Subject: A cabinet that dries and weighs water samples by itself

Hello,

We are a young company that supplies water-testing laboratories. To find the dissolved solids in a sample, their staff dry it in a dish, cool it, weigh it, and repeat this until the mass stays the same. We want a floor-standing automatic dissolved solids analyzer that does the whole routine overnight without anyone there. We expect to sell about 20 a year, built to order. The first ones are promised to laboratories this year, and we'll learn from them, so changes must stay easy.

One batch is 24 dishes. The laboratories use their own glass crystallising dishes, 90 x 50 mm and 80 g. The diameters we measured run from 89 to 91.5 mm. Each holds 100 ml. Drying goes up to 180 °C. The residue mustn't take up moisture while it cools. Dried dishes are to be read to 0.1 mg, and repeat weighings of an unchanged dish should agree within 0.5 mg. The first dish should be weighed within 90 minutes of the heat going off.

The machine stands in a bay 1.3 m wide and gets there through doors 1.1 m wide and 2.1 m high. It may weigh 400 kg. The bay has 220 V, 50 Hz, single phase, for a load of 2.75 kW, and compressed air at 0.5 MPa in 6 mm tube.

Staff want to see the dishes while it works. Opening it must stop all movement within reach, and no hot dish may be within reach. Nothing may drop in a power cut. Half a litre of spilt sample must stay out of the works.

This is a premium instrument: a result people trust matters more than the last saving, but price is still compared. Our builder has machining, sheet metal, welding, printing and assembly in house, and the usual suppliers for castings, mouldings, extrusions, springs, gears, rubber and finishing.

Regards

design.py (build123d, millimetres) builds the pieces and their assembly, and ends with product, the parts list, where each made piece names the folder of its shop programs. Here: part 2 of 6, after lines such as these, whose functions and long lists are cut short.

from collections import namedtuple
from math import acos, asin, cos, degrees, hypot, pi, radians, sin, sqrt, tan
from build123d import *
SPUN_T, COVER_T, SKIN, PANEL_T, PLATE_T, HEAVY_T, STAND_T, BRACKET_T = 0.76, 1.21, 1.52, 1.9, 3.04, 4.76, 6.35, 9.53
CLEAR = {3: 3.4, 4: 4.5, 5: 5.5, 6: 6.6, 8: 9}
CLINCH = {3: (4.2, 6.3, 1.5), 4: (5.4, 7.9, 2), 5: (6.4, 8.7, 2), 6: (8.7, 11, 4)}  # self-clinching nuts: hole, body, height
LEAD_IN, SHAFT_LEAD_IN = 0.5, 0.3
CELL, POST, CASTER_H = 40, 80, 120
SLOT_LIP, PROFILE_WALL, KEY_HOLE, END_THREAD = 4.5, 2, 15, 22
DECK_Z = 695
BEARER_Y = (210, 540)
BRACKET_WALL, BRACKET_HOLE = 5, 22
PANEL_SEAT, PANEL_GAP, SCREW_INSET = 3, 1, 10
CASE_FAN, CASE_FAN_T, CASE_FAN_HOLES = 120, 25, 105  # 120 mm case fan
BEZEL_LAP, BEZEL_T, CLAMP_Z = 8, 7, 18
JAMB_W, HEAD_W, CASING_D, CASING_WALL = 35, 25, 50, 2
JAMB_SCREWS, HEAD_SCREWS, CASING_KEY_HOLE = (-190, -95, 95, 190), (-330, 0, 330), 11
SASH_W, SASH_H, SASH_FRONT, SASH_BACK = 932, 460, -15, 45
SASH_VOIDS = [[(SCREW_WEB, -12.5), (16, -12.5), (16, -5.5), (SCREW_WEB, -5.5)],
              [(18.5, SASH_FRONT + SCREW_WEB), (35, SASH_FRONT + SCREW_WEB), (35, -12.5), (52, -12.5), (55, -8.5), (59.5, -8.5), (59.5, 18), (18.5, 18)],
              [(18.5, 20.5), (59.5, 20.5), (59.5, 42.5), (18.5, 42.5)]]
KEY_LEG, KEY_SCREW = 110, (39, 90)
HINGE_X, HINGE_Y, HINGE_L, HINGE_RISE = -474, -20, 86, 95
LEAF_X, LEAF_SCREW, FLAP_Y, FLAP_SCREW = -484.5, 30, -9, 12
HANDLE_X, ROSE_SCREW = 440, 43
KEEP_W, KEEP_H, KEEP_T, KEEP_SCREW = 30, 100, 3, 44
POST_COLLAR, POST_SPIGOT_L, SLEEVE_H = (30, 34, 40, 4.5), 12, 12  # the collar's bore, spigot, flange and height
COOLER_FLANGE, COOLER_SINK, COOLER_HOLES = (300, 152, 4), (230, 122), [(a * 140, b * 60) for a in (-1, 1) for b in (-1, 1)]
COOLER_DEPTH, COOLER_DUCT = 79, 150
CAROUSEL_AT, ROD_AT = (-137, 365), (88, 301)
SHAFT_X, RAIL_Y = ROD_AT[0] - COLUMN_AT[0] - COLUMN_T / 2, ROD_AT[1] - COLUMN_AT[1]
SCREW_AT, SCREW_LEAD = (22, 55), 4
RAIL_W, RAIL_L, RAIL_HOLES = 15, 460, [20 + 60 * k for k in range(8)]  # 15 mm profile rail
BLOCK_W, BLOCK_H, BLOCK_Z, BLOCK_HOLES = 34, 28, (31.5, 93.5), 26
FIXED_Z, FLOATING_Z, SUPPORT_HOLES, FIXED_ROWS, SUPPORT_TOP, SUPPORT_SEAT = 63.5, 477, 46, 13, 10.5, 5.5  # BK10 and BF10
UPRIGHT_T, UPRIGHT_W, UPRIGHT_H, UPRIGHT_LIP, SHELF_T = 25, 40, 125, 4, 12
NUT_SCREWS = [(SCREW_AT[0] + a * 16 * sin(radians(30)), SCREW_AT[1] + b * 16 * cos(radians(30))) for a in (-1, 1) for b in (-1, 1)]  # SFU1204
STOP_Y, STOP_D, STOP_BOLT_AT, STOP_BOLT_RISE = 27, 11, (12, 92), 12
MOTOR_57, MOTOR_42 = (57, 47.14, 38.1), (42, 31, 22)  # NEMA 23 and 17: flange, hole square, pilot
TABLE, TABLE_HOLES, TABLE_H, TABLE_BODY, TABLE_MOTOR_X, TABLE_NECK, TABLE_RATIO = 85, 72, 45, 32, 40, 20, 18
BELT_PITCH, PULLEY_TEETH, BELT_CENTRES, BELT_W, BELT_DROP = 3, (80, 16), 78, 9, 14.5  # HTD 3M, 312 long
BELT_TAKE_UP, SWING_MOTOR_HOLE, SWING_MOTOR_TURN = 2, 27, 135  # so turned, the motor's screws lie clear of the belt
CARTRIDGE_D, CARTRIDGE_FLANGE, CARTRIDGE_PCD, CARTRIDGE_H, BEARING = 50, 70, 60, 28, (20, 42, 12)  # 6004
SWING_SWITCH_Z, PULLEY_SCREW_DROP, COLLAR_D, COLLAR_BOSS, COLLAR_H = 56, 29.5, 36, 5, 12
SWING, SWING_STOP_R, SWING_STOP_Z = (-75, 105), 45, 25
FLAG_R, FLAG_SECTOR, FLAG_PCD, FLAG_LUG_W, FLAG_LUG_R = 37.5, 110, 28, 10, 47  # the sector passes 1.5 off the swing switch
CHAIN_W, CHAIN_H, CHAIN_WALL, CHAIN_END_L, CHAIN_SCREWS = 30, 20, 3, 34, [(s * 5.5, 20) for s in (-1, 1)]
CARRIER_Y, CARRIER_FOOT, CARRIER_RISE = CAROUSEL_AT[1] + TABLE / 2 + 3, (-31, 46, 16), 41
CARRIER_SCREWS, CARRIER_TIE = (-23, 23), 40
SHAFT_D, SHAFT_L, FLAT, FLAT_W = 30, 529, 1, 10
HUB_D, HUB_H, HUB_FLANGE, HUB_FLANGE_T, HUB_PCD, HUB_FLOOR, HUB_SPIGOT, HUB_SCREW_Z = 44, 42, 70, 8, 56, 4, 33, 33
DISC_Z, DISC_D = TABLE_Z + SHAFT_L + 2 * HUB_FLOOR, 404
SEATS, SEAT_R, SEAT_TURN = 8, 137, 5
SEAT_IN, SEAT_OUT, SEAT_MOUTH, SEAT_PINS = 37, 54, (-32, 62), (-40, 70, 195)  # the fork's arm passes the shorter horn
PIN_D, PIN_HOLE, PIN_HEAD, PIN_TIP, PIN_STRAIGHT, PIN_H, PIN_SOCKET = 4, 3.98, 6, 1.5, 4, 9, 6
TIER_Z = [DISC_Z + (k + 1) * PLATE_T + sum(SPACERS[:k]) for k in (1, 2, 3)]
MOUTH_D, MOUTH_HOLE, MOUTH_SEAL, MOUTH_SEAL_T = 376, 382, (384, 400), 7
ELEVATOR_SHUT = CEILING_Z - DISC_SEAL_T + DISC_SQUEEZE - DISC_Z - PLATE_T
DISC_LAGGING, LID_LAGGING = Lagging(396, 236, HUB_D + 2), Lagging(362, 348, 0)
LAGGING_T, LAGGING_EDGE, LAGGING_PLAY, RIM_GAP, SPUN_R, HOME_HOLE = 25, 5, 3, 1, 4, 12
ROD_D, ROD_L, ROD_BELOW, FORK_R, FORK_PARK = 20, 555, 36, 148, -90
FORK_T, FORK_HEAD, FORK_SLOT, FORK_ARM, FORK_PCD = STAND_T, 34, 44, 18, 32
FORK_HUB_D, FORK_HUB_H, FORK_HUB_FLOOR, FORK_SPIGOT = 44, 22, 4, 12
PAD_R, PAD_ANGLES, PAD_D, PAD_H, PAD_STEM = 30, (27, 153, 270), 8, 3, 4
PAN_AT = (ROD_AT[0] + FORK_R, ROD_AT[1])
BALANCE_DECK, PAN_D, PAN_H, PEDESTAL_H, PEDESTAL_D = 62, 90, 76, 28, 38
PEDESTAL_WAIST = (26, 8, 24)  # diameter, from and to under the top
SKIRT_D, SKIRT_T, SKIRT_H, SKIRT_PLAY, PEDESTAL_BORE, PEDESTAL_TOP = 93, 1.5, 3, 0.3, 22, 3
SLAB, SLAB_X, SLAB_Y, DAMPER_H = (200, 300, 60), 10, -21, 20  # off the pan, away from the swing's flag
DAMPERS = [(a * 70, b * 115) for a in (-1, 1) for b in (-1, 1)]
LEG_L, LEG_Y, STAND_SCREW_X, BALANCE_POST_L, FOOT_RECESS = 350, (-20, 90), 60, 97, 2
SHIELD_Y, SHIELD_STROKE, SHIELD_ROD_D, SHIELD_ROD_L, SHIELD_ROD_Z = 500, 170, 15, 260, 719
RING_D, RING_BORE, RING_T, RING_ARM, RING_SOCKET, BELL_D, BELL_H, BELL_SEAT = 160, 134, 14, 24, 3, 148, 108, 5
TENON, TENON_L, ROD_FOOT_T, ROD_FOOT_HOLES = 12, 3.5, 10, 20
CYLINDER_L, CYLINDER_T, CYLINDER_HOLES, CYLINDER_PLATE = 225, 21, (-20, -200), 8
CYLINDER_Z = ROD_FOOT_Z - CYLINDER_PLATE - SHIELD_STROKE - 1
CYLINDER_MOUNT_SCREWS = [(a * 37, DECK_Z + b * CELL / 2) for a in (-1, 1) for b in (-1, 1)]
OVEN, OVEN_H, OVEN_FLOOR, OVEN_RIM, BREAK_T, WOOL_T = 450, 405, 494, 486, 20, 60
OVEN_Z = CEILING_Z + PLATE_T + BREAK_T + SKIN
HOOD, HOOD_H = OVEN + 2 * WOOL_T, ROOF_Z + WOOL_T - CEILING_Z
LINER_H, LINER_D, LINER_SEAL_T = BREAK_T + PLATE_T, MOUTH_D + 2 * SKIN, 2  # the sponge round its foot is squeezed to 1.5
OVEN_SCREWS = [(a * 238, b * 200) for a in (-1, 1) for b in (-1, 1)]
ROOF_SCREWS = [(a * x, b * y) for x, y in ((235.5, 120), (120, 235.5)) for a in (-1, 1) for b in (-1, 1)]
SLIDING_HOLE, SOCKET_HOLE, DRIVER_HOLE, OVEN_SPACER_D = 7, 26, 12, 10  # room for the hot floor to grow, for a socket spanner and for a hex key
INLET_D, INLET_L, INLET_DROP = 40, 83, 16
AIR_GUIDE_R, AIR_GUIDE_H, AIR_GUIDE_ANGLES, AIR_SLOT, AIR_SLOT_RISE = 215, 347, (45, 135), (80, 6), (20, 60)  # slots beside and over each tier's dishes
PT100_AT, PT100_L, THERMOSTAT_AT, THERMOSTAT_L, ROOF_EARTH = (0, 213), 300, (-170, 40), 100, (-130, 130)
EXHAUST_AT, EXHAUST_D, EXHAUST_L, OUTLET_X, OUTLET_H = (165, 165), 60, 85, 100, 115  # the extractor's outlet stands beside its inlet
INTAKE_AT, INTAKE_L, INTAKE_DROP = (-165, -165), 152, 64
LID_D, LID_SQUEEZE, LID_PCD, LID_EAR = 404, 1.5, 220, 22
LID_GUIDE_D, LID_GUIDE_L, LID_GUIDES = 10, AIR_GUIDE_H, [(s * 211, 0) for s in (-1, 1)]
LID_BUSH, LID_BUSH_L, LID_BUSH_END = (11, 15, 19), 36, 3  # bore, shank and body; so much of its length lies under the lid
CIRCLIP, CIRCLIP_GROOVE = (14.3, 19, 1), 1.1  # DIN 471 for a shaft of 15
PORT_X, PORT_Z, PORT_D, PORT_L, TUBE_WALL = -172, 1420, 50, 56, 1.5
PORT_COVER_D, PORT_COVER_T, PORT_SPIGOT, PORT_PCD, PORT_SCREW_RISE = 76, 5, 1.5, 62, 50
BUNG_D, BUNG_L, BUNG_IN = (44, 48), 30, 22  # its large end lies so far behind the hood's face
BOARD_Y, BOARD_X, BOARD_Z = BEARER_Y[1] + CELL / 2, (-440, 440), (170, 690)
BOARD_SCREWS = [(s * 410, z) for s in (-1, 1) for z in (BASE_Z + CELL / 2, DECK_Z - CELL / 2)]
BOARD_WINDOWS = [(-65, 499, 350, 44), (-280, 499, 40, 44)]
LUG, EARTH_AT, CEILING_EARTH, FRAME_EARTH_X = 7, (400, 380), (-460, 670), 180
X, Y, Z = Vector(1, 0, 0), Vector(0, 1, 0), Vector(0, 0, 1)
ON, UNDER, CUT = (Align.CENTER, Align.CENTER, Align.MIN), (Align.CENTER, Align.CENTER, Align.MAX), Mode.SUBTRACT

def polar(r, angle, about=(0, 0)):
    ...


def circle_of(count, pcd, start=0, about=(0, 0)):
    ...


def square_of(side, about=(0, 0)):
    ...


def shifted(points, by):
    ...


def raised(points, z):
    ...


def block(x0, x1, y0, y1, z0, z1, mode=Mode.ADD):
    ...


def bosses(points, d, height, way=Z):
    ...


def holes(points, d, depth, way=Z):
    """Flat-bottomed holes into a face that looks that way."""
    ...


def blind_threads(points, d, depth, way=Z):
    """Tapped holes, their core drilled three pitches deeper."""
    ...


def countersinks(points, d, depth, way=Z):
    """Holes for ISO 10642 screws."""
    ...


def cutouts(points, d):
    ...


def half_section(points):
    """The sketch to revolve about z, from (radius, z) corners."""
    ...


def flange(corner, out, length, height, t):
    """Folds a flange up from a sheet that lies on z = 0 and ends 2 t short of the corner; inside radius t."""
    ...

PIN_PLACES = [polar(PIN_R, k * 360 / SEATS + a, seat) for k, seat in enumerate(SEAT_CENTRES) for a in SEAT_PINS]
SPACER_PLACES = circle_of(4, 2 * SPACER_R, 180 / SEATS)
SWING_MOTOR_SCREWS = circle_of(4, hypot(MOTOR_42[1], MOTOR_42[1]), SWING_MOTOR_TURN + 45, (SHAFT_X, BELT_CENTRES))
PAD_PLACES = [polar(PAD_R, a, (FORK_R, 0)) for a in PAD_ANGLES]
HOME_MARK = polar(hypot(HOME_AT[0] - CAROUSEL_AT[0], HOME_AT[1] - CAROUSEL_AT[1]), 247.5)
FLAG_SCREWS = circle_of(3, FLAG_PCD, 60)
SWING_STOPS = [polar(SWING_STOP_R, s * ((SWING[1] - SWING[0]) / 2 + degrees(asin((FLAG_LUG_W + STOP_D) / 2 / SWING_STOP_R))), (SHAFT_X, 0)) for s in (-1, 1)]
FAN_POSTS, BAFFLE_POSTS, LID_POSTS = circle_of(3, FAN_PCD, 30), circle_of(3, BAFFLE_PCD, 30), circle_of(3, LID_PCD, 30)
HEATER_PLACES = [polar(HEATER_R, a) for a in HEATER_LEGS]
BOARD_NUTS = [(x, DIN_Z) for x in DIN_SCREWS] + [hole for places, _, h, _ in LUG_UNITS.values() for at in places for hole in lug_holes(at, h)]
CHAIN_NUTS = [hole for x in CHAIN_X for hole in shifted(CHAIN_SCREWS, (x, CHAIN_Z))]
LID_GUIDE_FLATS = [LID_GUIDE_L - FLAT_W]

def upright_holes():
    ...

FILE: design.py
def make_nut_bracket():
    front, far = BLOCK_H + UPRIGHT_T, STOP_BOLT_AT[1] + 8
    with BuildPart() as bracket:
        with BuildSketch() as outline:
            Polygon((20, -UPRIGHT_W / 2), (front, -UPRIGHT_W / 2), (front, far), (4, far), (4, 12), (20, 12), align=None)
            fillet(outline.vertices(), 7)
        extrude(amount=SHELF_T)
        upright_holes()
        holes([(*SCREW_AT, SHELF_T)], 22, SHELF_T)
        holes(raised(NUT_SCREWS, SHELF_T), 4, SHELF_T)
        holes([(*STOP_BOLT_AT, SHELF_T)], 6, SHELF_T)
    return bracket.part


def make_table_shelf():
    neck, wide, notch = UPRIGHT_W / 2, CARRIER_Y - CAROUSEL_AT[1], MOTOR_57[0] / 2 + 2
    with BuildPart() as shelf:
        with BuildSketch() as outline:
            half = [(BLOCK_H, neck), (SHAFT_X - wide, neck), (SHAFT_X - wide, wide), (SHAFT_X + wide, wide), (SHAFT_X + wide, notch), (SHAFT_X + TABLE_MOTOR_X - notch, notch)]
            Polygon(*[(x, -y) for x, y in half], *half[::-1], align=None)
            fillet(outline.vertices(), 7)
        extrude(amount=SHELF_T)
        upright_holes()
        holes(raised(square_of(TABLE_HOLES, (SHAFT_X, 0)), SHELF_T), 5, SHELF_T)
        blind_threads([(SHAFT_X + x, -wide, SHELF_T / 2) for x in CARRIER_SCREWS], 4, 9, -Y)
    return shelf.part


def make_swing_shelf():
    neck, wide, motor = UPRIGHT_W / 2, CARTRIDGE_FLANGE / 2 + 2, (SHAFT_X, BELT_CENTRES)
    near, far = -SWING_STOP_R - 8, CARRIER_Y - ROD_AT[1]
    with BuildPart() as shelf:
        with BuildSketch() as outline:
            Polygon((BLOCK_H, -neck), (SHAFT_X - wide, -neck), (SHAFT_X - wide, near), (SHAFT_X + wide, near), (SHAFT_X + wide, far), (SHAFT_X - wide, far), (SHAFT_X - wide, neck), (BLOCK_H, neck), align=None)
            fillet(outline.vertices(), 7)
            with Locations(*SWING_MOTOR_SCREWS):
                SlotCenterToCenter(2 * BELT_TAKE_UP, 3.6, rotation=90, mode=CUT)  # the motor slides to tension the belt
        extrude(amount=SHELF_T)
        upright_holes()
        holes([(SHAFT_X, 0, SHELF_T)], BEARING[1] - 5, SHELF_T)
        holes(raised(circle_of(4, CARTRIDGE_PCD, 45, (SHAFT_X, 0)), SHELF_T), 5, SHELF_T)
        holes([(*motor, SHELF_T)], SWING_MOTOR_HOLE, SHELF_T)
        holes(raised(SWING_STOPS, SHELF_T), 6, SHELF_T)
        blind_threads([(SHAFT_X + x, far, SHELF_T / 2) for x in CARRIER_SCREWS], 4, 9, Y)
    return shelf.part


def make_cartridge():
    seat, lip, c = BEARING[1] / 2 - 0.01, BEARING[1] / 2 - 2.5, LEAD_IN
    with BuildPart() as cartridge:
        revolve(half_section([(seat + c, 0), (CARTRIDGE_FLANGE / 2 - c, 0), (CARTRIDGE_FLANGE / 2, c), (CARTRIDGE_FLANGE / 2, 8), (CARTRIDGE_D / 2, 8), (CARTRIDGE_D / 2, CARTRIDGE_H - c),
                              (CARTRIDGE_D / 2 - c, CARTRIDGE_H), (lip, CARTRIDGE_H), (lip, 2 * BEARING[2]), (seat, 2 * BEARING[2]), (seat, c)]), Axis.Z)
        holes(raised(circle_of(4, CARTRIDGE_PCD, 45), 8), CLEAR[5], 8)
    return cartridge.part


def make_collar():
    """Carries the fork rod on the upper bearing's inner ring. The flag is screwed to its top."""
    r, outer, top, c = ROD_D / 2 + 0.01, COLLAR_D / 2, COLLAR_BOSS + COLLAR_H, LEAD_IN
    with BuildPart() as collar:
        revolve(half_section([(r, 0), (13, 0), (13, COLLAR_BOSS), (outer, COLLAR_BOSS), (outer, top - c), (outer - c, top), (r + c, top), (r, top - c)]), Axis.Z)
        holes([(outer, 0, COLLAR_BOSS + COLLAR_H / 2)], 6, 10, X)
        blind_threads(raised(FLAG_SCREWS, top), 3, 7)
    return collar.part


def make_swing_flag():
    """The sector covers the swing switch all the way from park to balance, so the switch tells the way home. The lug meets the two stops."""
    edge = 180 - FORK_PARK
    with BuildPart() as flag:
        with BuildSketch():
            with BuildLine():
                CenterArc((0, 0), FLAG_R, edge - FLAG_SECTOR, FLAG_SECTOR)
                Polyline(polar(FLAG_R, edge), (0, 0), polar(FLAG_R, edge - FLAG_SECTOR))
            make_face()
            Circle(COLLAR_D / 2 + 1)
            with Locations(Rot(0, 0, -FORK_PARK - sum(SWING) / 2)):
                RectangleRounded(FLAG_LUG_R, FLAG_LUG_W, 1, align=(Align.MIN, Align.CENTER))
            Circle(ROD_D / 2 + 0.2, mode=CUT)
            cutouts(FLAG_SCREWS, CLEAR[3])
        extrude(amount=STAND_T)
    return flag.part


def make_sleeve():
    r, c = ROD_D / 2 + 0.05, LEAD_IN
    with BuildPart() as sleeve:
        revolve(half_section([(r, 0), (13, 0), (13, BELT_DROP - 1 - c), (13 - c, BELT_DROP - 1), (r + c, BELT_DROP - 1), (r, BELT_DROP - 1 - c)]), Axis.Z)
    return sleeve.part


def make_shaft(d, length, flats):
    """A ground shaft, with flats on +x for set screws."""
    with BuildPart() as shaft:
        Cylinder(d / 2, length, align=ON)
        chamfer(shaft.edges().filter_by(GeomType.CIRCLE), SHAFT_LEAD_IN)
        for z in flats:
            block(d / 2 - FLAT, d, -d, d, z - FLAT_W / 2, z + FLAT_W / 2, CUT)
    return shaft.part


SHAFT_FLATS = (HUB_SCREW_Z - HUB_FLOOR, SHAFT_L - HUB_SCREW_Z + HUB_FLOOR)
ROD_FLATS = (ROD_BELOW - PULLEY_SCREW_DROP, ROD_BELOW + 2 * BEARING[2] + COLLAR_BOSS + COLLAR_H / 2, ROD_L - 10)


# ---------------------------------------------------------------- carousel and fork

def make_shaft_hub():
    """The lower hub is bolted down through its plain holes; the disc is screwed to the upper one's tapped holes."""
    r, spigot, c = SHAFT_D / 2 + 0.01, HUB_SPIGOT / 2 - 0.05, LEAD_IN
    with BuildPart() as hub:
        revolve(half_section([(10, -2.5), (spigot - c, -2.5), (spigot, c - 2.5), (spigot, 0), (HUB_FLANGE / 2, 0), (HUB_FLANGE / 2, HUB_FLANGE_T), (HUB_D / 2, HUB_FLANGE_T), (HUB_D / 2, HUB_H - c),
                              (HUB_D / 2 - c, HUB_H), (r + c, HUB_H), (r, HUB_H - c), (r, HUB_FLOOR), (10, HUB_FLOOR)]), Axis.Z)
        holes(raised(circle_of(4, HUB_PCD, 45), HUB_FLANGE_T), CLEAR[5], HUB_FLANGE_T)
        holes(raised(circle_of(4, HUB_PCD), HUB_FLANGE_T), 5, HUB_FLANGE_T)
        holes([(HUB_D / 2, 0, HUB_SCREW_Z)], 6, 9, X)
    return hub.part


def make_disc():
    """Carries the rack, and shuts the oven's mouth when the carousel is up."""
    with BuildPart() as disc:
        with BuildSketch():
            Circle(DISC_D / 2)
            Circle(HUB_SPIGOT / 2 + 0.1, mode=CUT)
            cutouts(circle_of(4, HUB_PCD), CLEAR[5])
            cutouts(SPACER_PLACES, 6.2)
        extrude(amount=PLATE_T)
    return disc.part


def skin_line(size):
    """The inside of a skin, as radius and z; z = 0 on the plate that it hangs under."""
    with BuildLine(mode=Mode.PRIVATE) as inside:
        FilletPolyline((size.centre / 2, -LAGGING_T), (size.bottom / 2, -LAGGING_T), (size.rim / 2, -RIM_GAP), radius=SPUN_R)
    return inside.wire()


def make_skin(size):
    """Shuts a pad in. The disc's is a flat cone, whose rim doesn't touch the hot disc; the home sensor finds the hole in it.
    The lid's tapers, and so leads the lid into the mouth."""
    with BuildPart() as skin:
        with BuildSketch(Plane.XZ):
            make_face(skin_line(size).offset_2d(SPUN_T, side=Side.RIGHT).edges())
        revolve(axis=Axis.Z)
        holes(raised(SPACER_PLACES if size is DISC_LAGGING else LID_POSTS, -LAGGING_T), CLEAR[6], SPUN_T)
        if size is DISC_LAGGING:
            holes([(*HOME_MARK, -LAGGING_T)], HOME_HOLE, SPUN_T)
    return skin.part


def make_tier():
    with BuildPart() as tier:
        with BuildSketch():
            Circle(SEAT_R)
            with PolarLocations(SEAT_R, SEATS):
                Circle(SEAT_OUT)
                Circle(SEAT_IN, mode=CUT)
                Polygon((0, 0), polar(SEAT_OUT + 1, SEAT_MOUTH[0]), polar(2 * SEAT_OUT, sum(SEAT_MOUTH) / 2), polar(SEAT_OUT + 1, SEAT_MOUTH[1]), align=None, mode=CUT)
            Circle(40, mode=CUT)  # lets the air through
            cutouts(SPACER_PLACES, 6.2)
            cutouts(PIN_PLACES, PIN_HOLE)
        extrude(amount=PLATE_T)
    return tier.part


def make_fork():
    """The arm bows round the seat's horn; the slot follows the swing, so that the fork can leave the pedestal."""
    with BuildPart() as fork:
        with BuildSketch():
            Circle(FORK_HUB_D / 2)
            with Locations((FORK_R, 0)):
                Circle(FORK_HEAD)
            with BuildLine(mode=Mode.PRIVATE) as lines:
                arm = ThreePointArc((0, 0), (FORK_R - 80, 24), (FORK_R - 30, 20))
                way = CenterArc((0, 0), FORK_R, 0, 25)
            SlotArc(arm, FORK_ARM)
            SlotArc(way, FORK_SLOT, mode=CUT)
            Circle(FORK_SPIGOT / 2 + 0.1, mode=CUT)
            cutouts(circle_of(3, FORK_PCD, 60), CLEAR[4])
            cutouts(PAD_PLACES, PAD_STEM)
        extrude(amount=FORK_T)
    return fork.part


def make_fork_hub():
    """z = 0 is the face that carries the fork."""
    r, outer, spigot, c = ROD_D / 2 + 0.01, FORK_HUB_D / 2, FORK_SPIGOT / 2 - 0.05, LEAD_IN
    with BuildPart() as hub:
        revolve(half_section([(4, 3), (spigot - c, 3), (spigot, 3 - c), (spigot, 0), (outer, 0), (outer, c - FORK_HUB_H), (outer - c, -FORK_HUB_H), (r + c, -FORK_HUB_H),
                              (r, c - FORK_HUB_H), (r, -FORK_HUB_FLOOR), (4, -FORK_HUB_FLOOR)]), Axis.Z)
        blind_threads(raised(circle_of(3, FORK_PCD, 60), 0), 4, 11)
        holes([(outer, 0, ROD_FLATS[-1] - ROD_L - FORK_HUB_FLOOR)], 6, 14, X)
    return hub.part


# ---------------------------------------------------------------- weighing station

def make_pedestal():
    """z = 0 on the pan. A thin skirt centres it there, and its bore keeps the tare at 60 g."""
    r, waist, upper, lower = PEDESTAL_D / 2, PEDESTAL_WAIST[0] / 2, PEDESTAL_H - PEDESTAL_WAIST[1], PEDESTAL_H - PEDESTAL_WAIST[2]
    bore, pan, skirt, c = PEDESTAL_BORE / 2, (PAN_D + SKIRT_PLAY) / 2, SKIRT_D / 2, LEAD_IN
    under = [(0, PEDESTAL_H - PEDESTAL_TOP), (bore, PEDESTAL_H - PEDESTAL_TOP), (bore, 0), (pan, 0), (pan, c - SKIRT_H), (pan + c, -SKIRT_H), (skirt, -SKIRT_H), (skirt, SKIRT_T)]
    with BuildPart() as pedestal:
        revolve(half_section([*under, (r, SKIRT_T), (r, lower), (waist, lower), (waist, upper), (r, upper), (r, PEDESTAL_H - c), (r - c, PEDESTAL_H), (0, PEDESTAL_H)]), Axis.Z)
    return pedestal.part


def tenon_socket(y, z):
    """Takes an end of the shield's rod, from the height z up, and keeps it from turning."""
    with BuildSketch(Plane.XY.offset(z)) as socket:
        with Locations((0, y)):
            RectangleRounded(TENON + 0.1, SHIELD_ROD_D + 0.1, 3.5)
    extrude(socket.sketch, amount=RING_SOCKET, mode=CUT)


def make_shield_ring():
    reach = SHIELD_Y - PAN_AT[1]
    with BuildPart() as ring:
        with BuildSketch() as outline:
            Circle(RING_D / 2)
            with Locations((0, reach / 2)):
                SlotCenterToCenter(reach, RING_ARM, rotation=90)
            fillet([v for v in outline.vertices() if abs(v.X) < RING_ARM and 0 < v.Y < RING_D / 2], 12)
        extrude(amount=RING_T)
        holes([(0, 0, RING_T)], RING_BORE, RING_T)
        holes([(0, 0, RING_T)], BELL_D + 2, BELL_SEAT)
        holes([(0, reach, RING_T)], CLEAR[6], RING_T)
        tenon_socket(reach, 0)
    return ring.part


TENON_FLATS = (TENON_L - FLAT_W / 2, SHIELD_ROD_L - TENON_L + FLAT_W / 2)


def make_shield_rod():
    with BuildPart() as rod:
        Cylinder(SHIELD_ROD_D / 2, SHIELD_ROD_L, align=ON)
        chamfer(rod.edges().filter_by(GeomType.CIRCLE), SHAFT_LEAD_IN)
        with Locations(*[(s * (TENON + FLAT_W) / 2, 0, z) for s in (-1, 1) for z in TENON_FLATS]):
            Box(FLAT_W, SHIELD_ROD_D, FLAT_W, mode=CUT)
        blind_threads([(0, 0, 0)], 6, 12, -Z)
        blind_threads([(0, 0, SHIELD_ROD_L)], 6, 12)
    return rod.part


def make_rod_foot():
    with BuildPart() as foot:
        with BuildSketch():
            RectangleRounded(2 * ROD_FOOT_HOLES + 14, 20, 3)
            cutouts([(s * ROD_FOOT_HOLES, 0) for s in (-1, 1)], CLEAR[4])
        extrude(amount=ROD_FOOT_T)
        tenon_socket(0, ROD_FOOT_T - RING_SOCKET)
        countersinks([(0, 0, 0)], 6, ROD_FOOT_T, -Z)
    return foot.part


def make_cylinder_mount():
    """y is the height above the floor."""
    low, high = CYLINDER_Z - CYLINDER_L + 5, DECK_Z + CELL - 10
    with BuildPart() as mount:
        with BuildSketch():
            with Locations((0, (low + high) / 2)):
                RectangleRounded(100, high - low, 6)
            cutouts(CYLINDER_MOUNT_SCREWS, CLEAR[6])
            cutouts([(0, CYLINDER_Z + z) for z in CYLINDER_HOLES], 4)
        extrude(amount=BRACKET_T)
    return mount.part


LEG_SCREWS = [(s * CELL / 2, y) for y in LEG_Y for s in (-1, 1)]
STAND_SCREWS = [(s * STAND_SCREW_X, y - PAN_AT[1] - SLAB_Y) for y in BEARER_Y for s in (-1, 1)]


def make_stand_base():
    front, back = STAND_SCREWS[0][1], STAND_SCREWS[-1][1]
    with BuildPart() as base:
        with BuildSketch():
            with Locations((0, (front + back) / 2)):
                RectangleRounded(2 * STAND_SCREW_X + 36, back - front + 36, 8)
            cutouts(STAND_SCREWS, CLEAR[6])
            cutouts(LEG_SCREWS, CLEAR[8])
        extrude(amount=STAND_T)
    return base.part


def make_stand_top():
    with BuildPart() as top:
        with BuildSketch():
            RectangleRounded(SLAB[0] - 20, SLAB[1] - 30, 8)
            cutouts(LEG_SCREWS + DAMPERS, CLEAR[8])
        extrude(amount=STAND_T)
    return top.part


def make_balance_post():
    """Carries a foot of the balance through the floor without touching it."""
    top = BALANCE_POST_L
    with BuildPart() as post:
        revolve(half_section([(0, 0), (12, 0), (12, top - LEAD_IN), (12 - LEAD_IN, top), (9, top), (9, top - FOOT_RECESS), (0, top - FOOT_RECESS)]), Axis.Z)
        blind_threads([(0, 0, 0)], 8, 16, -Z)
    return post.part


# ---------------------------------------------------------------- oven

def make_corner_wall(inside, height, port_y=None, port_d=0, cover=False):
    """Two sides of a welded box: the first lies on z = 0 with y up, the second is folded in at +x."""
    edge = inside / 2 + SKIN
    with BuildPart() as wall:
        block(-edge, edge - 2 * SKIN, 0, height, 0, SKIN)
        flange((edge, height / 2, 0), X, height, inside + SKIN, SKIN)
        if port_d:
            port = (CAROUSEL_AT[0] - PORT_X, port_y)
            holes([(*port, SKIN)], port_d, SKIN)
            if cover:
                holes(raised(circle_of(4, PORT_PCD, 0, port), SKIN), CLINCH[3][0], SKIN)
                holes([(port[0], port_y + PORT_SCREW_RISE, SKIN)], CLINCH[5][0], SKIN)
    return wall.part


def make_oven_floor():
    with BuildPart() as floor:
        with BuildSketch():
            RectangleRounded(OVEN_FLOOR, OVEN_FLOOR, 5)
            Circle(MOUTH_D / 2, mode=CUT)
            cutouts(OVEN_SCREWS, CLINCH[5][0])
            cutouts(LID_GUIDES, 5)  # self-clinching studs
        extrude(amount=SKIN)
    return floor.part


def make_mouth_liner():
    """Shuts the heat break's edge off from the dishes. It hangs in the ceiling's hole without touching it; a sponge strip closes the gap."""
    with BuildPart() as liner:
        with BuildSketch():
            Circle(LINER_D / 2)
            Circle(MOUTH_D / 2, mode=CUT)
        extrude(amount=LINER_H)
    return liner.part


def make_oven_rim(t, hole):
    """The flange that the roof is screwed to, and the gasket on it."""
    with BuildPart() as rim:
        with BuildSketch():
            RectangleRounded(OVEN_RIM, OVEN_RIM, 3)
            RectangleRounded(OVEN, OVEN, SKIN, mode=CUT)
            cutouts(ROOF_SCREWS, hole)
        extrude(amount=t)
    return rim.part


def make_oven_roof():
    """Lifts out with heater, fan and baffle on it."""
    with BuildPart() as roof:
        with BuildSketch():
            RectangleRounded(OVEN_RIM, OVEN_RIM, 3)
            Circle(INLET_D / 2 + 0.1, mode=CUT)
            cutouts([INTAKE_AT], EXHAUST_D + 0.2)
            cutouts(ROOF_SCREWS, CLEAR[5])
            cutouts(FAN_POSTS + BAFFLE_POSTS + [PT100_AT, THERMOSTAT_AT], CLINCH[6][0])
            cutouts(HEATER_PLACES, 10.5)
            cutouts([ROOF_EARTH], 5)  # self-clinching stud
            cutouts([EXHAUST_AT], EXHAUST_D - 2 * TUBE_WALL)
        extrude(amount=PLATE_T)
    return roof.part


def roof_access():
    """Cuts the ways to what stands on the roof into the sketch of the wool or of the hood's top."""
    cutouts([(0, 0)], INLET_D + 2)
    cutouts([EXHAUST_AT, INTAKE_AT], EXHAUST_D + 3)
    cutouts([PT100_AT, THERMOSTAT_AT, *HEATER_PLACES], SOCKET_HOLE)
    cutouts(ROOF_SCREWS, DRIVER_HOLE)
    with Locations((ROOF_EARTH[0], ROOF_EARTH[1] + SOCKET_HOLE / 2)):
        SlotCenterToCenter(SOCKET_HOLE, SOCKET_HOLE, rotation=90, mode=CUT)


def make_hood_top():
    with BuildPart() as top:
        with BuildSketch():
            RectangleRounded(HOOD + 10, HOOD + 10, 3)
            roof_access()
            cutouts(FAN_POSTS, CLEAR[6])
        extrude(amount=SKIN)
    return top.part


def make_baffle():
    """Closes fan and heater off from the oven; the hot air leaves by its rear corners, down behind the air guides."""
    with BuildPart() as baffle:
        with BuildSketch():
            RectangleRounded(OVEN - 4, OVEN - 4, 3)
            with Locations(*[Rot(0, 0, angle) * Pos(AIR_GUIDE_R + SKIN, 0) for angle in AIR_GUIDE_ANGLES]):
                Rectangle(OVEN, OVEN, align=(Align.MIN, Align.CENTER), mode=CUT)
            for y in range(-48, 49, 12):
                with Locations((0, y)):
                    SlotOverall(120 - y * y / 40, 8, mode=CUT)  # the fan's inlet, too narrow for a finger
            cutouts(BAFFLE_POSTS, CLEAR[6])
            cutouts([PT100_AT, THERMOSTAT_AT], 8)
            cutouts([INTAKE_AT], EXHAUST_D + 2)
            cutouts(LID_GUIDES, PIN_HEAD + 0.3)  # holds the tops of the lid's guides
        extrude(amount=SKIN)
    return baffle.part


def make_air_guide():
    """Makes a duct of a rear corner and blows its air across the three tiers; y is the height above the oven's floor."""
    rows = [z + ELEVATOR_SHUT - OVEN_Z + rise for z in TIER_Z for rise in AIR_SLOT_RISE]
    with BuildPart() as guide:
        with BuildSketch():
            Rectangle(hypot(OVEN, OVEN) - 2 * (AIR_GUIDE_R + SKIN), AIR_GUIDE_H, align=(Align.CENTER, Align.MIN))
            with Locations(*[(s * (AIR_SLOT[0] / 2 + 5), y) for s in (-1, 1) for y in rows]):
                SlotOverall(*AIR_SLOT, mode=CUT)
        extrude(amount=SKIN)
    return guide.part


def make_lid():
    """Lies on its seal in the oven and shuts the mouth. The rising rack picks it up, and it slides on two guides in PTFE bushes."""
    with BuildPart() as lid:
        with BuildSketch():
            Circle(LID_D / 2)
            SlotCenterPoint((0, 0), LID_GUIDES[1], LID_EAR)
            cutouts(LID_GUIDES, LID_BUSH[1] + 0.3)
            cutouts(LID_POSTS, 6.2)
        extrude(amount=PLATE_T)
    return lid.part


def make_lid_bush():
    """Stands on the lid by its shoulder, with a circlip underneath; z = 0 on the lid's underside."""
    (bore, shank, body), groove, c = (d / 2 for d in LID_BUSH), CIRCLIP[0] / 2, LEAD_IN
    low, top = -LID_BUSH_END, LID_BUSH_L - LID_BUSH_END
    with BuildPart() as bush:
        revolve(half_section([(bore + c, low), (shank - c, low), (shank, low + c), (shank, -CIRCLIP_GROOVE), (groove, -CIRCLIP_GROOVE), (groove, 0), (shank, 0), (shank, PLATE_T), (body, PLATE_T),
                              (body, top - c), (body - c, top), (bore + c, top), (bore, top - c), (bore, low + c)]), Axis.Z)
    return bush.part


def make_lid_guide():
    """Screws onto a stud of the oven's floor by its flats, from above. A tapered pin in its top finds a hole in the baffle."""
    r, top = LID_GUIDE_D / 2, [(0, 0, LID_GUIDE_L)]
    with BuildPart() as guide:
        Cylinder(r, LID_GUIDE_L, align=ON)
        chamfer(guide.edges().filter_by(GeomType.CIRCLE), SHAFT_LEAD_IN)
        with Locations(*[(s * (r - FLAT + FLAT_W / 2), 0, z) for s in (-1, 1) for z in LID_GUIDE_FLATS]):
            Box(FLAT_W, LID_GUIDE_D, FLAT_W, mode=CUT)
        blind_threads([(0, 0, 0)], 5, 13, -Z)
        holes(top, PIN_HOLE, PIN_SOCKET)
    return guide.part


def make_tube(d, length):
    with BuildPart() as tube:
        with BuildSketch():
            Circle(d / 2)
            Circle(d / 2 - TUBE_WALL, mode=CUT)
        extrude(amount=length)
    return tube.part


def make_port_cover():
    """Caps the port for the thermometers that map the oven. The bung in the tube keeps the heat from it."""
    r, top, spigot = PORT_COVER_D / 2, PORT_COVER_T, PORT_D / 2 - 0.2
    with BuildPart() as cover:
        pilot = [(0, -PORT_SPIGOT), (spigot - LEAD_IN, -PORT_SPIGOT), (spigot, LEAD_IN - PORT_SPIGOT), (spigot, 0)]
        revolve(half_section([*pilot, (r, 0), (r, top - 1), (r - 1, top), (0, top)]), Axis.Z)
        holes(raised(circle_of(4, PORT_PCD), top), 4, top)
    return cover.part


def make_electrical_plate():
    """y is the height above the floor."""
    (x0, x1), (z0, z1) = BOARD_X, BOARD_Z
    with BuildPart() as plate:
        with BuildSketch():
            with Locations(((x0 + x1) / 2, (z0 + z1) / 2)):
                RectangleRounded(x1 - x0, z1 - z0, 5)
            for x, z, w, h in BOARD_WINDOWS:
                with Locations((x, z)):
                    RectangleRounded(w, h, 12, mode=CUT)
            cutouts(BOARD_SCREWS, CLEAR[6])
            cutouts(BOARD_NUTS + CHAIN_NUTS, CLINCH[4][0])
            cutouts([EARTH_AT], 5)
        extrude(amount=PANEL_T)
    return plate.part


# ---------------------------------------------------------------- bought parts, modelled to their catalogue sizes

CAP_HEAD = {3: 5.5, 4: 7, 5: 8.5, 6: 10, 8: 13}
BUTTON_HEAD = {3: 5.7, 4: 7.6, 5: 9.5, 6: 10.5, 8: 14}

SCREW_STANDARD = {"Cap": "ISO4762", "Button": "ISO7380", "Flat": "ISO10642", "Set": "ISO4026", "Hex": "ISO4017", "Stud": "ROD"}


def hexagon(flats, z0, z1, mode=Mode.ADD):
    with BuildSketch(Plane.XY.offset(z0)) as section:
        RegularPolygon(flats / 2, 6, major_radius=False)
    extrude(section.sketch, amount=z1 - z0, mode=mode)


def disc(d, z0, z1, at=(0, 0), mode=Mode.ADD):
    with Locations((*at, z0)):
        Cylinder(d / 2, z1 - z0, align=ON, mode=mode)


def make_screw(kind, d, length):
    r = d / 2
    head = {"Cap": [(r, 0), (CAP_HEAD[d] / 2, 0), (CAP_HEAD[d] / 2, d), (0, d)],
            "Button": [(r, 0), (BUTTON_HEAD[d] / 2, 0), (BUTTON_HEAD[d] / 2, 0.1 * d), (0.36 * BUTTON_HEAD[d], 0.37 * d), (0.4 * d, 0.55 * d), (0, 0.55 * d)],
            "Flat": [(r, -0.62 * d), (1.12 * d, 0), (0, 0)]}.get(kind, [(r, 0), (0, 0)])
    top = head[-1][1]
    with BuildPart() as screw:
        revolve(half_section([(0, -length), (r - 0.1 * d, -length), (r, 0.1 * d - length), *head]), Axis.Z)
        if kind == "Hex":
            hexagon(CAP_HEAD[d], 0, 2 * d / 3)
        elif kind != "Stud":
            hexagon({"Cap": 0.8, "Set": 0.5}.get(kind, 0.62) * d, top - 0.4 * d, top, CUT)
    return screw.part


def make_nut(d, flats, height):
    with BuildPart() as nut:
        hexagon(flats, 0, height)
        disc(d, 0, height, mode=CUT)
    return nut.part


def make_ring(bore, outside, height):
    """Washers, seals, bearing rings and dowels."""
    with BuildPart() as ring:
        disc(outside, 0, height)
        if bore:
            disc(bore, 0, height, mode=CUT)
    return ring.part


def make_circlip():
    with BuildPart() as clip:  # without its lugs
        add(make_ring(*CIRCLIP))
        block(0, CIRCLIP[1], -1.5, 1.5, 0, CIRCLIP[2], CUT)
    return clip.part


def make_clinch_nut(d):
    hole, body, height = CLINCH[d]
    with BuildPart() as nut:
        disc(hole, -0.9, 0)
        disc(body, 0, height)
        disc(d, -0.9, height, mode=CUT)
    return nut.part


WELD_FLANGE, TOOTHED_T, LUG_T, LARGE_WASHER = 0.8, 1, 0.8, (5.3, 15, 1.2)


def make_stud(length, welded=False):
    """M5. A self-clinching stud has its head flush at z = 0; a weld stud stands there on its flange."""
    with BuildPart() as stud:
        disc(5, 0, length)
        chamfer(stud.edges().group_by(Axis.Z)[-1], 0.5)
        if welded:
            disc(6.5, 0, WELD_FLANGE)
    return stud.part


def make_bung():
    """z = 0 on its large end, which has a knob to pull it by."""
    with BuildPart() as bung:
        revolve(half_section([(0, -BUNG_L), (BUNG_D[0] / 2, -BUNG_L), (BUNG_D[1] / 2, 0), (5, 0), (5, 9), (8, 12), (8, 16), (0, 16)]), Axis.Z)
    return bung.part


def make_seat_pin():
    """z = 0 under its head."""
    shank, head, c = PIN_D / 2, PIN_HEAD / 2, SHAFT_LEAD_IN
    with BuildPart() as pin:
        revolve(half_section([(0, -3), (shank - c, -3), (shank, c - 3), (shank, 0), (head, 0), (head, PIN_STRAIGHT), (PIN_TIP / 2, PIN_H), (0, PIN_H)]), Axis.Z)
    return pin.part


def make_pad():
    with BuildPart() as pad:
        stem, barb = PAD_STEM / 2, -FORK_T
        revolve(half_section([(0, barb - 2.5), (stem - 0.6, barb - 2.5), (stem + 0.6, barb), (stem, barb), (stem, 0), (PAD_D / 2, 0), (PAD_D / 2, PAD_H), (0, PAD_H)]), Axis.Z)
    return pad.part


def make_standoff(length):
    with BuildPart() as standoff:
        hexagon(10, 0, length)
        disc(6, -10, 0)
        disc(6, length - 12, length, mode=CUT)
    return standoff.part


HAMMER = [(0, -10), (5.5, -10), (8.5, -7), (8.5, -SLOT_LIP), (3.9, -SLOT_LIP)]


def make_slot_nut(d):
    """z = 0 on the profile's face, x along the slot. M5 and M6 lock by a quarter turn; M8 slides in from the end."""
    with BuildPart() as nut:
        if d < 8:
            revolve(half_section([*HAMMER, (3.9, -1.5), (0, -1.5)]), Axis.Z)
            Box(7.8, 20, 30, mode=Mode.INTERSECT)
        else:
            with BuildSketch(Plane.YZ):
                Polygon(*HAMMER[1:4], *[(-y, z) for y, z in HAMMER[3:0:-1]], align=None)
            extrude(amount=10, both=True)
        disc(d, -10, 0, mode=CUT)
    return nut.part


def make_panel_block():
    """Twists into a slot and clamps its lips; the panel lies on its -y face."""
    seat = CELL / 2 - PANEL_SEAT
    with BuildPart() as panel_block:
        revolve(half_section([*HAMMER, (3.9, 0), (0, 0)]), Axis.Z)
        Box(7.8, 20, 30, mode=Mode.INTERSECT)
        block(-12, 12, -seat, 10, 0, 2 * SCREW_INSET - 1)
        holes([(0, -seat, SCREW_INSET)], 5, 12, -Y)
    return panel_block.part


def make_corner_bracket():
    """Its legs lie on z = 0 and x = 0."""
    with BuildPart() as bracket:
        with BuildSketch(Plane.XZ):
            Polygon((0, 0), (38, 0), (38, BRACKET_WALL), (BRACKET_WALL, 38), (0, 38), align=None)
        extrude(amount=14, both=True)
        block(BRACKET_WALL, 40, -10, 10, BRACKET_WALL, 40, CUT)
        holes([(BRACKET_HOLE, 0, 0)], CLEAR[8], BRACKET_WALL, -Z)
        holes([(0, 0, BRACKET_HOLE)], CLEAR[8], BRACKET_WALL, -X)
    return bracket.part


WHEEL_X, WHEEL_D, CASTER_BODY, CASTER_TURN = 40, 56, 85, -45


def make_caster_body():
    with BuildPart() as body:
        with BuildSketch(Plane.XZ) as side:
            Polygon((-33, 22), (10, 22), (30, 12), (48, 15), (54, 40), (50, 64), (29, CASTER_BODY), (-33, CASTER_BODY), align=None)
            fillet(side.vertices(), 7)
        extrude(amount=32, both=True)
        with BuildSketch():
            with BuildLine():
                CenterArc((0, 0), 31, 80, 200)
                Polyline(polar(31, 280), (58, -20), (58, 20), polar(31, 80))
            make_face()
        extrude(amount=CASTER_H, mode=Mode.INTERSECT)
        holes([(WHEEL_X, 15, WHEEL_D / 2)], WHEEL_D + 6, 30, Y)
        holes([(WHEEL_X, 40, WHEEL_D / 2)], 10, 80, Y)
        block(-50, 16, -40, 40, 46, 66, CUT)
        disc(14, 0, 72, mode=CUT)
    return body.part


def make_caster_wheel():
    with BuildPart() as wheel:
        bosses([(WHEEL_X, -14, WHEEL_D / 2)], WHEEL_D, 28, Y)
        fillet(wheel.edges().filter_by(GeomType.CIRCLE), 5)
        bosses([(WHEEL_X, -23, WHEEL_D / 2)], 10, 46, Y)
    return wheel.part


def make_caster_pad():
    """The levelling pad on its spindle, with the thumb wheel."""
    with BuildPart() as pad:
        disc(56, 47, 65)
        block(15.5, 30, -30, 30, 47, 65, CUT)
        disc(14, 18, 72)
        disc(26, 12, 18)
    return pad.part


def make_caster_head():
    with BuildPart() as head:
        disc(54, CASTER_BODY, CASTER_BODY + 8)
        disc(40, CASTER_BODY + 8, CASTER_H - 16)
        hexagon(56, CASTER_H - 16, CASTER_H)
        disc(12, CASTER_H, CASTER_H + 18)
    return head.part


def make_screen(z, w, h, display_w, display_h, depth):
    """z = 0 on the panel's front."""
    with BuildPart() as screen:
        with BuildSketch():
            RectangleRounded(w, h, 6)
        extrude(amount=BEZEL_T)
        chamfer(screen.edges().group_by(Axis.Z)[-1], 2)
        with BuildSketch(Plane.XY.offset(BEZEL_T)):
            RectangleRounded(display_w + 30, display_h + 28, 3)
        extrude(amount=-1, mode=CUT)
        block(-display_w / 2 - 1.5, display_w / 2 + 1.5, -display_h / 2 - 1.5, display_h / 2 + 1.5, BEZEL_T - 4, BEZEL_T, CUT)
        with BuildSketch():
            RectangleRounded(w - 2 * BEZEL_LAP, h - 2 * BEZEL_LAP, 2)
        extrude(amount=-depth)
        with Locations(*[(a * (w / 2 - BEZEL_LAP), b * h / 4, -CLAMP_Z) for a in (-1, 1) for b in (-1, 1)]):
            Box(8, 10.4, 4, align=UNDER, mode=CUT)
        block(-10, 10, -8, 8, -depth - 12, -depth)  # plug
    return screen.part


def make_display(z, w, h, display_w, display_h, depth):
    with BuildPart() as display:
        block(-display_w / 2, display_w / 2, -display_h / 2, display_h / 2, BEZEL_T - 4, BEZEL_T - 2)
    return display.part


def make_screen_clamp():
    """Hooks into the screen's side at x = 0."""
    with BuildPart() as clamp:
        block(-3.5, 0.2, -5, 5, -4, -0.2)
        block(0.2, 11, -5, 5, -4, 4)
        disc(4, -4, 4, (6, 0), CUT)
    return clamp.part


def make_pilot(head_d, head_h, neck_h=0):
    """A 22 mm lamp or button; z = 0 on the panel's front."""
    with BuildPart() as pilot:
        disc(head_d, neck_h + 3, neck_h + head_h)
        fillet(pilot.edges().group_by(Axis.Z)[-1], 4)
        disc(29, 0, 3)
        disc(22, -16, neck_h + 3)
        disc(20, -48, -16)
    return pilot.part


def make_isolator_plate():
    with BuildPart() as plate:
        with BuildSketch():
            RectangleRounded(66, 72, 5)
        extrude(amount=12)
        disc(22, -24, 0)
        block(-1.5, 1.5, 10, 12.7, 0.1 - SKIN, 0)  # key
        disc(8.1, -24, 12, mode=CUT)
    return plate.part


def make_isolator_knob():
    with BuildPart() as knob:
        disc(60, 12, 26)
        disc(52, 18, 26, mode=CUT)
        with BuildSketch(Plane.XY.offset(18)):
            SlotOverall(54, 12)
        extrude(amount=16)
        disc(8, -24, 12)
    return knob.part


def make_isolator_block():
    with BuildPart() as switch:
        Box(48, 48, 58, align=UNDER)
        holes([(0, 0, 0)], 22, 12)
    return switch.part


def make_barrel(d, collar, front, back):
    """Glands, bulkhead unions and barrel sensors: a hexagon on z = 0, a thread behind the wall."""
    with BuildPart() as barrel:
        hexagon(collar, 0, 4)
        disc(d, -back, front)
    return barrel.part


G_EIGHTH, G_EIGHTH_PITCH = 9.73, 0.907  # ISO 228
G_QUARTER, G_QUARTER_PITCH = 13.16, 1.337


def make_purge_union():
    """A bulkhead union with a G1/8 socket at its front."""
    with BuildPart() as union:
        hexagon(17, 0, 10)
        disc(12, -20, 0)
        disc(4, -20, 10, mode=CUT)
        disc(G_EIGHTH, 2, 10, mode=CUT)
    return union.part


def make_diffuser():
    """Screws into the purge union; the air seeps out through its sintered cup."""
    with BuildPart() as diffuser:
        disc(G_EIGHTH, 4, 10)
        disc(20, 10, 55)
        disc(4, 4, 52, mode=CUT)
    return diffuser.part


def case_fan(z):
    """A 120 mm fan whose outlet lies at the height z."""
    with BuildSketch(Plane.XY.offset(z)) as frame:
        RectangleRounded(CASE_FAN, CASE_FAN, 5)
    extrude(frame.sketch, amount=-CASE_FAN_T)
    disc(CASE_FAN - 4, z - CASE_FAN_T, z, mode=CUT)
    disc(42, z - CASE_FAN_T, z)
    with Locations((0, 0, z)), PolarLocations(39, 4, 45):
        Box(40, 5, 3, align=UNDER)  # its struts; the blades aren't drawn
    holes(raised(square_of(CASE_FAN_HOLES), z), 4, 12)


def make_cabinet_fan():
    """z = 0 under the top cover."""
    with BuildPart() as fan:
        case_fan(0)
    return fan.part


def make_cooler():
    """z = 0 on the back wall's outside; the cold side is under it. The hot side's fan draws through the sink and blows out."""
    w, h, t = COOLER_FLANGE
    with BuildPart() as cooler:  # heat sinks and the cold side's guarded fan as blocks
        Box(w, h, t, align=ON)
        holes(raised(COOLER_HOLES, t), CLEAR[5], t)
        case_fan(COOLER_DEPTH)
        block(-125, 125, -h / 2, h / 2, t, COOLER_DEPTH - CASE_FAN_T)
        Box(*COOLER_SINK, 41, align=UNDER)
        block(-46, 46, -46, 46, -66, -41)
    return cooler.part


def make_gland():
    with BuildPart() as gland:
        hexagon(24, 0, 6)
        disc(23, 6, 26)
        disc(20, -10, 0)
        disc(10, -10, 26, mode=CUT)
    return gland.part


def make_purge_vent():
    """The one way out of the chamber: it lets the purge go, and no room air in."""
    with BuildPart() as vent:
        hexagon(24, 0, 6)
        disc(20, -10, 0)
        disc(23, 6, 16)
        disc(15, -10, 10, mode=CUT)
        disc(19, 10.5, 16, mode=CUT)  # the diaphragm, drawn shut
    return vent.part


def make_post_boot():
    """Shuts the gap round a post of the balance and passes no shaking on; z = 0 at the end of the collar's spigot."""
    cuff, wall = POST_COLLAR[1] / 2 - 0.05, 0.8
    inside = [(cuff, 6.5), (cuff, 0), (19.5, -5), (14.5, -11), (18.5, -17), (11.85, -24), (11.85, -32)]
    with BuildPart() as boot:
        revolve(half_section([*inside, *shifted(inside[::-1], (wall, 0))]), Axis.Z)
    return boot.part


def make_blind_grommet():
    r, t = CASING_KEY_HOLE / 2, CASING_WALL
    with BuildPart() as grommet:
        revolve(half_section([(0, -t - 2), (r - 0.5, -t - 2), (r + 0.8, -t), (r, -t), (r, 0), (r + 1.5, 0), (r + 1, 1), (0, 1)]), Axis.Z)
    return grommet.part


def make_chain_end():
    """z = 0 on its seat. The links hang from y = 0; the cables are tied to the comb at its other end."""
    inner = CHAIN_W / 2 - CHAIN_WALL
    with BuildPart() as bracket:
        block(-CHAIN_W / 2, CHAIN_W / 2, 0, CHAIN_END_L, 0, CHAIN_H)
        chamfer(bracket.edges().filter_by(Axis.X).sort_by_distance((0, CHAIN_END_L, CHAIN_H))[0], 14)
        block(-inner, inner, 0, CHAIN_END_L, CHAIN_WALL, CHAIN_H - 2, CUT)
        block(-inner, inner, 8, CHAIN_END_L, CHAIN_WALL, CHAIN_H, CUT)
        for x in (-9, 0, 9):
            block(x - 1.5, x + 1.5, CHAIN_END_L - 6, CHAIN_END_L, 0, CHAIN_WALL, CUT)
        countersinks(raised(CHAIN_SCREWS, CHAIN_WALL), 4, CHAIN_WALL)
    return bracket.part


PLUG_H = 34


def make_plug():
    """Lies on z = 0; the cord leaves above the origin, at half the plug's height, toward -y."""
    with BuildPart() as plug:
        block(-20, 20, 22, 48, 0, PLUG_H)
        fillet(plug.edges().filter_by(Axis.Y), 8)
        bosses([(0, 0, PLUG_H / 2)], 15, 22, Y)
        for x, z in ((-9, 12), (9, 12), (0, 24)):
            block(x - 0.9, x + 0.9, 48, 68, z - 4, z + 4)
    return plug.part


def make_grommet(hole, bore, t, sleeve=2):
    r = hole / 2
    with BuildPart() as grommet:
        revolve(half_section([(bore / 2, -t - 2), (r - 0.5, -t - 2), (r + 0.8, -t), (r, -t), (r, 0), (r + 2, 0), (r + 2, 2), (bore / 2, 2)]), Axis.Z)
        disc(bore + 3, 0, sleeve)
        disc(bore, 0, sleeve, mode=CUT)
    return grommet.part


def make_edge_guard(x, z, w, h):
    """Lines a window of the electrical plate; z = 0 on the plate's rear face."""
    with BuildPart() as guard:
        for lip, low, high in ((0.8, -PANEL_T - 1, -PANEL_T), (0, -PANEL_T, 0), (3, 0, 1)):
            with BuildSketch(Plane.XY.offset(low)):
                RectangleRounded(w + 2 * lip, h + 2 * lip, 12 + lip)
                RectangleRounded(w - 4, h - 4, 10, mode=CUT)
            extrude(amount=high - low)
    return guard.part


def make_flat_frame(w, h, band, t):
    with BuildPart() as frame:
        with BuildSketch():
            Rectangle(w, h)
            if band:
                Rectangle(w - 2 * band, h - 2 * band, mode=CUT)
        extrude(amount=t)
    return frame.part


def make_corner_key():
    """Lies in the sash's rear chamber; the sash's outer corner is at the origin."""
    (near, low), (far, high) = SASH_VOIDS[2][0], SASH_VOIDS[2][2]
    with BuildPart() as key:
        block(near + 0.2, KEY_LEG, low + 0.3, high, near + 0.2, far - 0.2)
        block(near + 0.2, far - 0.2, low + 0.3, high, near + 0.2, KEY_LEG)
        holes([(a, high, b) for a, b in (KEY_SCREW, KEY_SCREW[::-1])], 5, 12, Y)
    return key.part


def make_hinge_leaf():
    """The frame's half, with the pin; the axis is z."""
    with BuildPart() as leaf:
        block(-15.5, 4, -HINGE_Y - 3, -HINGE_Y, -HINGE_L / 2, HINGE_L / 2)
        for z0, z1 in ((-HINGE_L / 2, -22), (22, HINGE_L / 2)):
            disc(12, z0, z1)
            block(-5.5, 4, 0, -HINGE_Y, z0, z1)
        disc(6, -22, 22)
        countersinks([(LEAF_X - HINGE_X, -HINGE_Y - 3, s * LEAF_SCREW) for s in (-1, 1)], 4, 3, -Y)
    return leaf.part


def make_hinge_flap():
    edge = -SASH_W / 2 - HINGE_X
    with BuildPart() as flap:
        disc(12, -21.9, 21.9)
        block(edge - 3, edge, 0, -HINGE_Y - 3.5, -21.9, 21.9)
        disc(6.06, -22, 22, mode=CUT)
        countersinks([(edge - 3, FLAP_Y - HINGE_Y, s * FLAP_SCREW) for s in (-1, 1)], 4, 3, -X)
    return flap.part


def make_rose():
    """z = 0 on the sash's front, y up."""
    with BuildPart() as rose:
        with BuildSketch():
            SlotOverall(126, 28, rotation=90)
        extrude(amount=9)
        fillet(rose.edges().group_by(Axis.Z)[-1], 3)
        disc(12.06, 0, 9, mode=CUT)
        disc(18, 0, 3, mode=CUT)
        holes([(0, s * ROSE_SCREW, 9) for s in (-1, 1)], CLEAR[5], 9)
        holes([(0, s * ROSE_SCREW, 9) for s in (-1, 1)], 10.5, 3)
    return rose.part


CAM_Z = SASH_FRONT - CASING_D - KEEP_T - 0.3


def make_lever():
    with BuildPart() as lever:
        with BuildSketch(Plane.YZ) as side:
            with BuildLine():
                Spline((11, 22), (-2, 38), (-45, 54), (-95, 52), (-128, 42))
                Line((-128, 42), (-126, 34))
                Spline((-126, 34), (-92, 40), (-48, 41), (-20, 32), (-11, 22))
                Line((-11, 22), (11, 22))
            make_face()
        extrude(amount=10, both=True)
        disc(24, 9.05, 24)
        disc(12, CAM_Z, 9.05)
        disc(17, 0.3, 2.95)
        block(-3.5, 3.5, -3.5, 3.5, CAM_Z - HEAVY_T + 0.3, CAM_Z)
        holes([(0, 0, CAM_Z - HEAVY_T)], 4, 14, -Z)
    return lever.part


def make_stator(motor, length):
    """A closed-loop stepper: its face on z = 0; encoder, and brake if it has one, at the far end."""
    side, square, pilot = motor
    shaft = 8 if motor is MOTOR_57 else 5
    with BuildPart() as stator:
        with BuildSketch():
            RectangleRounded(side, side, 4.5)
        extrude(amount=-length)
        disc(pilot - 0.05, 0, 1.6)
        disc(side * 0.6 + 0.6, -45.3, -9.7, mode=CUT)
        disc(shaft + 0.05, -52, 2, mode=CUT)
        if motor is MOTOR_57:
            holes(raised(square_of(square), 0), 5, 5)
            with Locations(*raised(square_of(square + 2), -5)):
                Box(12, 12, length, align=UNDER, mode=CUT)
        else:
            holes(raised(square_of(square), 0), 3, 5)
        block(-8, 8, side / 2, side / 2 + 10, 6 - length, 22 - length)  # plug
    return stator.part


def make_rotor(motor):
    shaft, reach = (8, 21) if motor is MOTOR_57 else (5, 24)
    with BuildPart() as rotor:
        disc(motor[0] * 0.6, -45, -10)
        disc(shaft, -51, reach)
        block(shaft / 2 - 0.5, shaft, -shaft, shaft, 5, reach, CUT)
    return rotor.part


RAIL_SECTION = [(x, RAIL_W / 2 - groove) for x, groove in ((0, 0), (8, 0), (10, 2), (12, 0), (15, 0))]


def rail_section(play):
    with BuildSketch() as section:
        half = [(x + play * (x > 12), y + play) for x, y in RAIL_SECTION]
        Polygon(*[(x, -y) for x, y in half], *half[::-1], align=None)
    return section.sketch


def make_guide_rail():
    with BuildPart() as rail:
        extrude(rail_section(0), amount=RAIL_L)
        holes([(15, 0, z) for z in RAIL_HOLES], CLEAR[4], 15, X)
        holes([(15, 0, z) for z in RAIL_HOLES], 7.5, 5.3, X)
    return rail.part


def make_guide_block():
    with BuildPart() as guide:
        block(4.3, BLOCK_H, -BLOCK_W / 2, BLOCK_W / 2, -30.7, 30.7)
        extrude(rail_section(0.04), amount=31, both=True, mode=CUT)
        holes([(BLOCK_H, y, z) for y, z in square_of(BLOCK_HOLES)], 4, 6.5, X)
    return guide.part


SCREW_END, COUPLING_Z, COUPLING_SCREWS = 14, -2, (7, 23)


def make_ball_screw():
    with BuildPart() as screw:
        disc(8, SCREW_END, FIXED_Z - 28)
        disc(10, FIXED_Z - 28, FIXED_Z + 12.5)
        disc(12, FIXED_Z + 12.5, FLOATING_Z - 6)
        disc(8, FLOATING_Z - 6, FLOATING_Z + 7)
        block(3.5, 5, -5, 5, SCREW_END, SCREW_END + 14, CUT)
    return screw.part


def make_ball_nut():
    with BuildPart() as nut:
        disc(42, 0, 10)
        Box(30, 50, 30, mode=Mode.INTERSECT)
        disc(21.98, -30, 0)
        disc(12.08, -30, 10, mode=CUT)
        holes(raised(shifted(NUT_SCREWS, (-SCREW_AT[0], -SCREW_AT[1])), 10), CLEAR[4], 10)
    return nut.part


def make_support(fixed):
    """The screw's axis is z; the foot lies at x = -22."""
    half = 12.5 if fixed else 10
    with BuildPart() as support:
        block(-SCREW_AT[0], SUPPORT_TOP, -30, 30, -half, half)
        block(SUPPORT_TOP, 17, -17, 17, -half, half)
        disc(18.06 if fixed else 13.06, -half, half, mode=CUT)
        if fixed:
            disc(22.4, -4.05, 4.05, mode=CUT)
        screws = [(SUPPORT_TOP, s * SUPPORT_HOLES / 2, z) for s in (-1, 1) for z in ((-FIXED_ROWS / 2, FIXED_ROWS / 2) if fixed else (0,))]
        holes(screws, CLEAR[6], SCREW_AT[0] + SUPPORT_TOP, X)
        holes(screws, 10.8, SUPPORT_TOP - SUPPORT_SEAT, X)
    return support.part


def make_support_ring(fixed):
    with BuildPart() as ring:
        if fixed:
            disc(18, -17.5, 12.5)
            disc(22, -4, 4)
        else:
            disc(13, -6, 2)
        disc(10 if fixed else 8, -18, 13, mode=CUT)
    return ring.part


def make_bearing_nut():
    with BuildPart() as nut:
        Box(16, 16, 8, align=ON)
        Cylinder(10, 8, align=ON, mode=Mode.INTERSECT)
        disc(10, 0, 8, mode=CUT)
    return nut.part
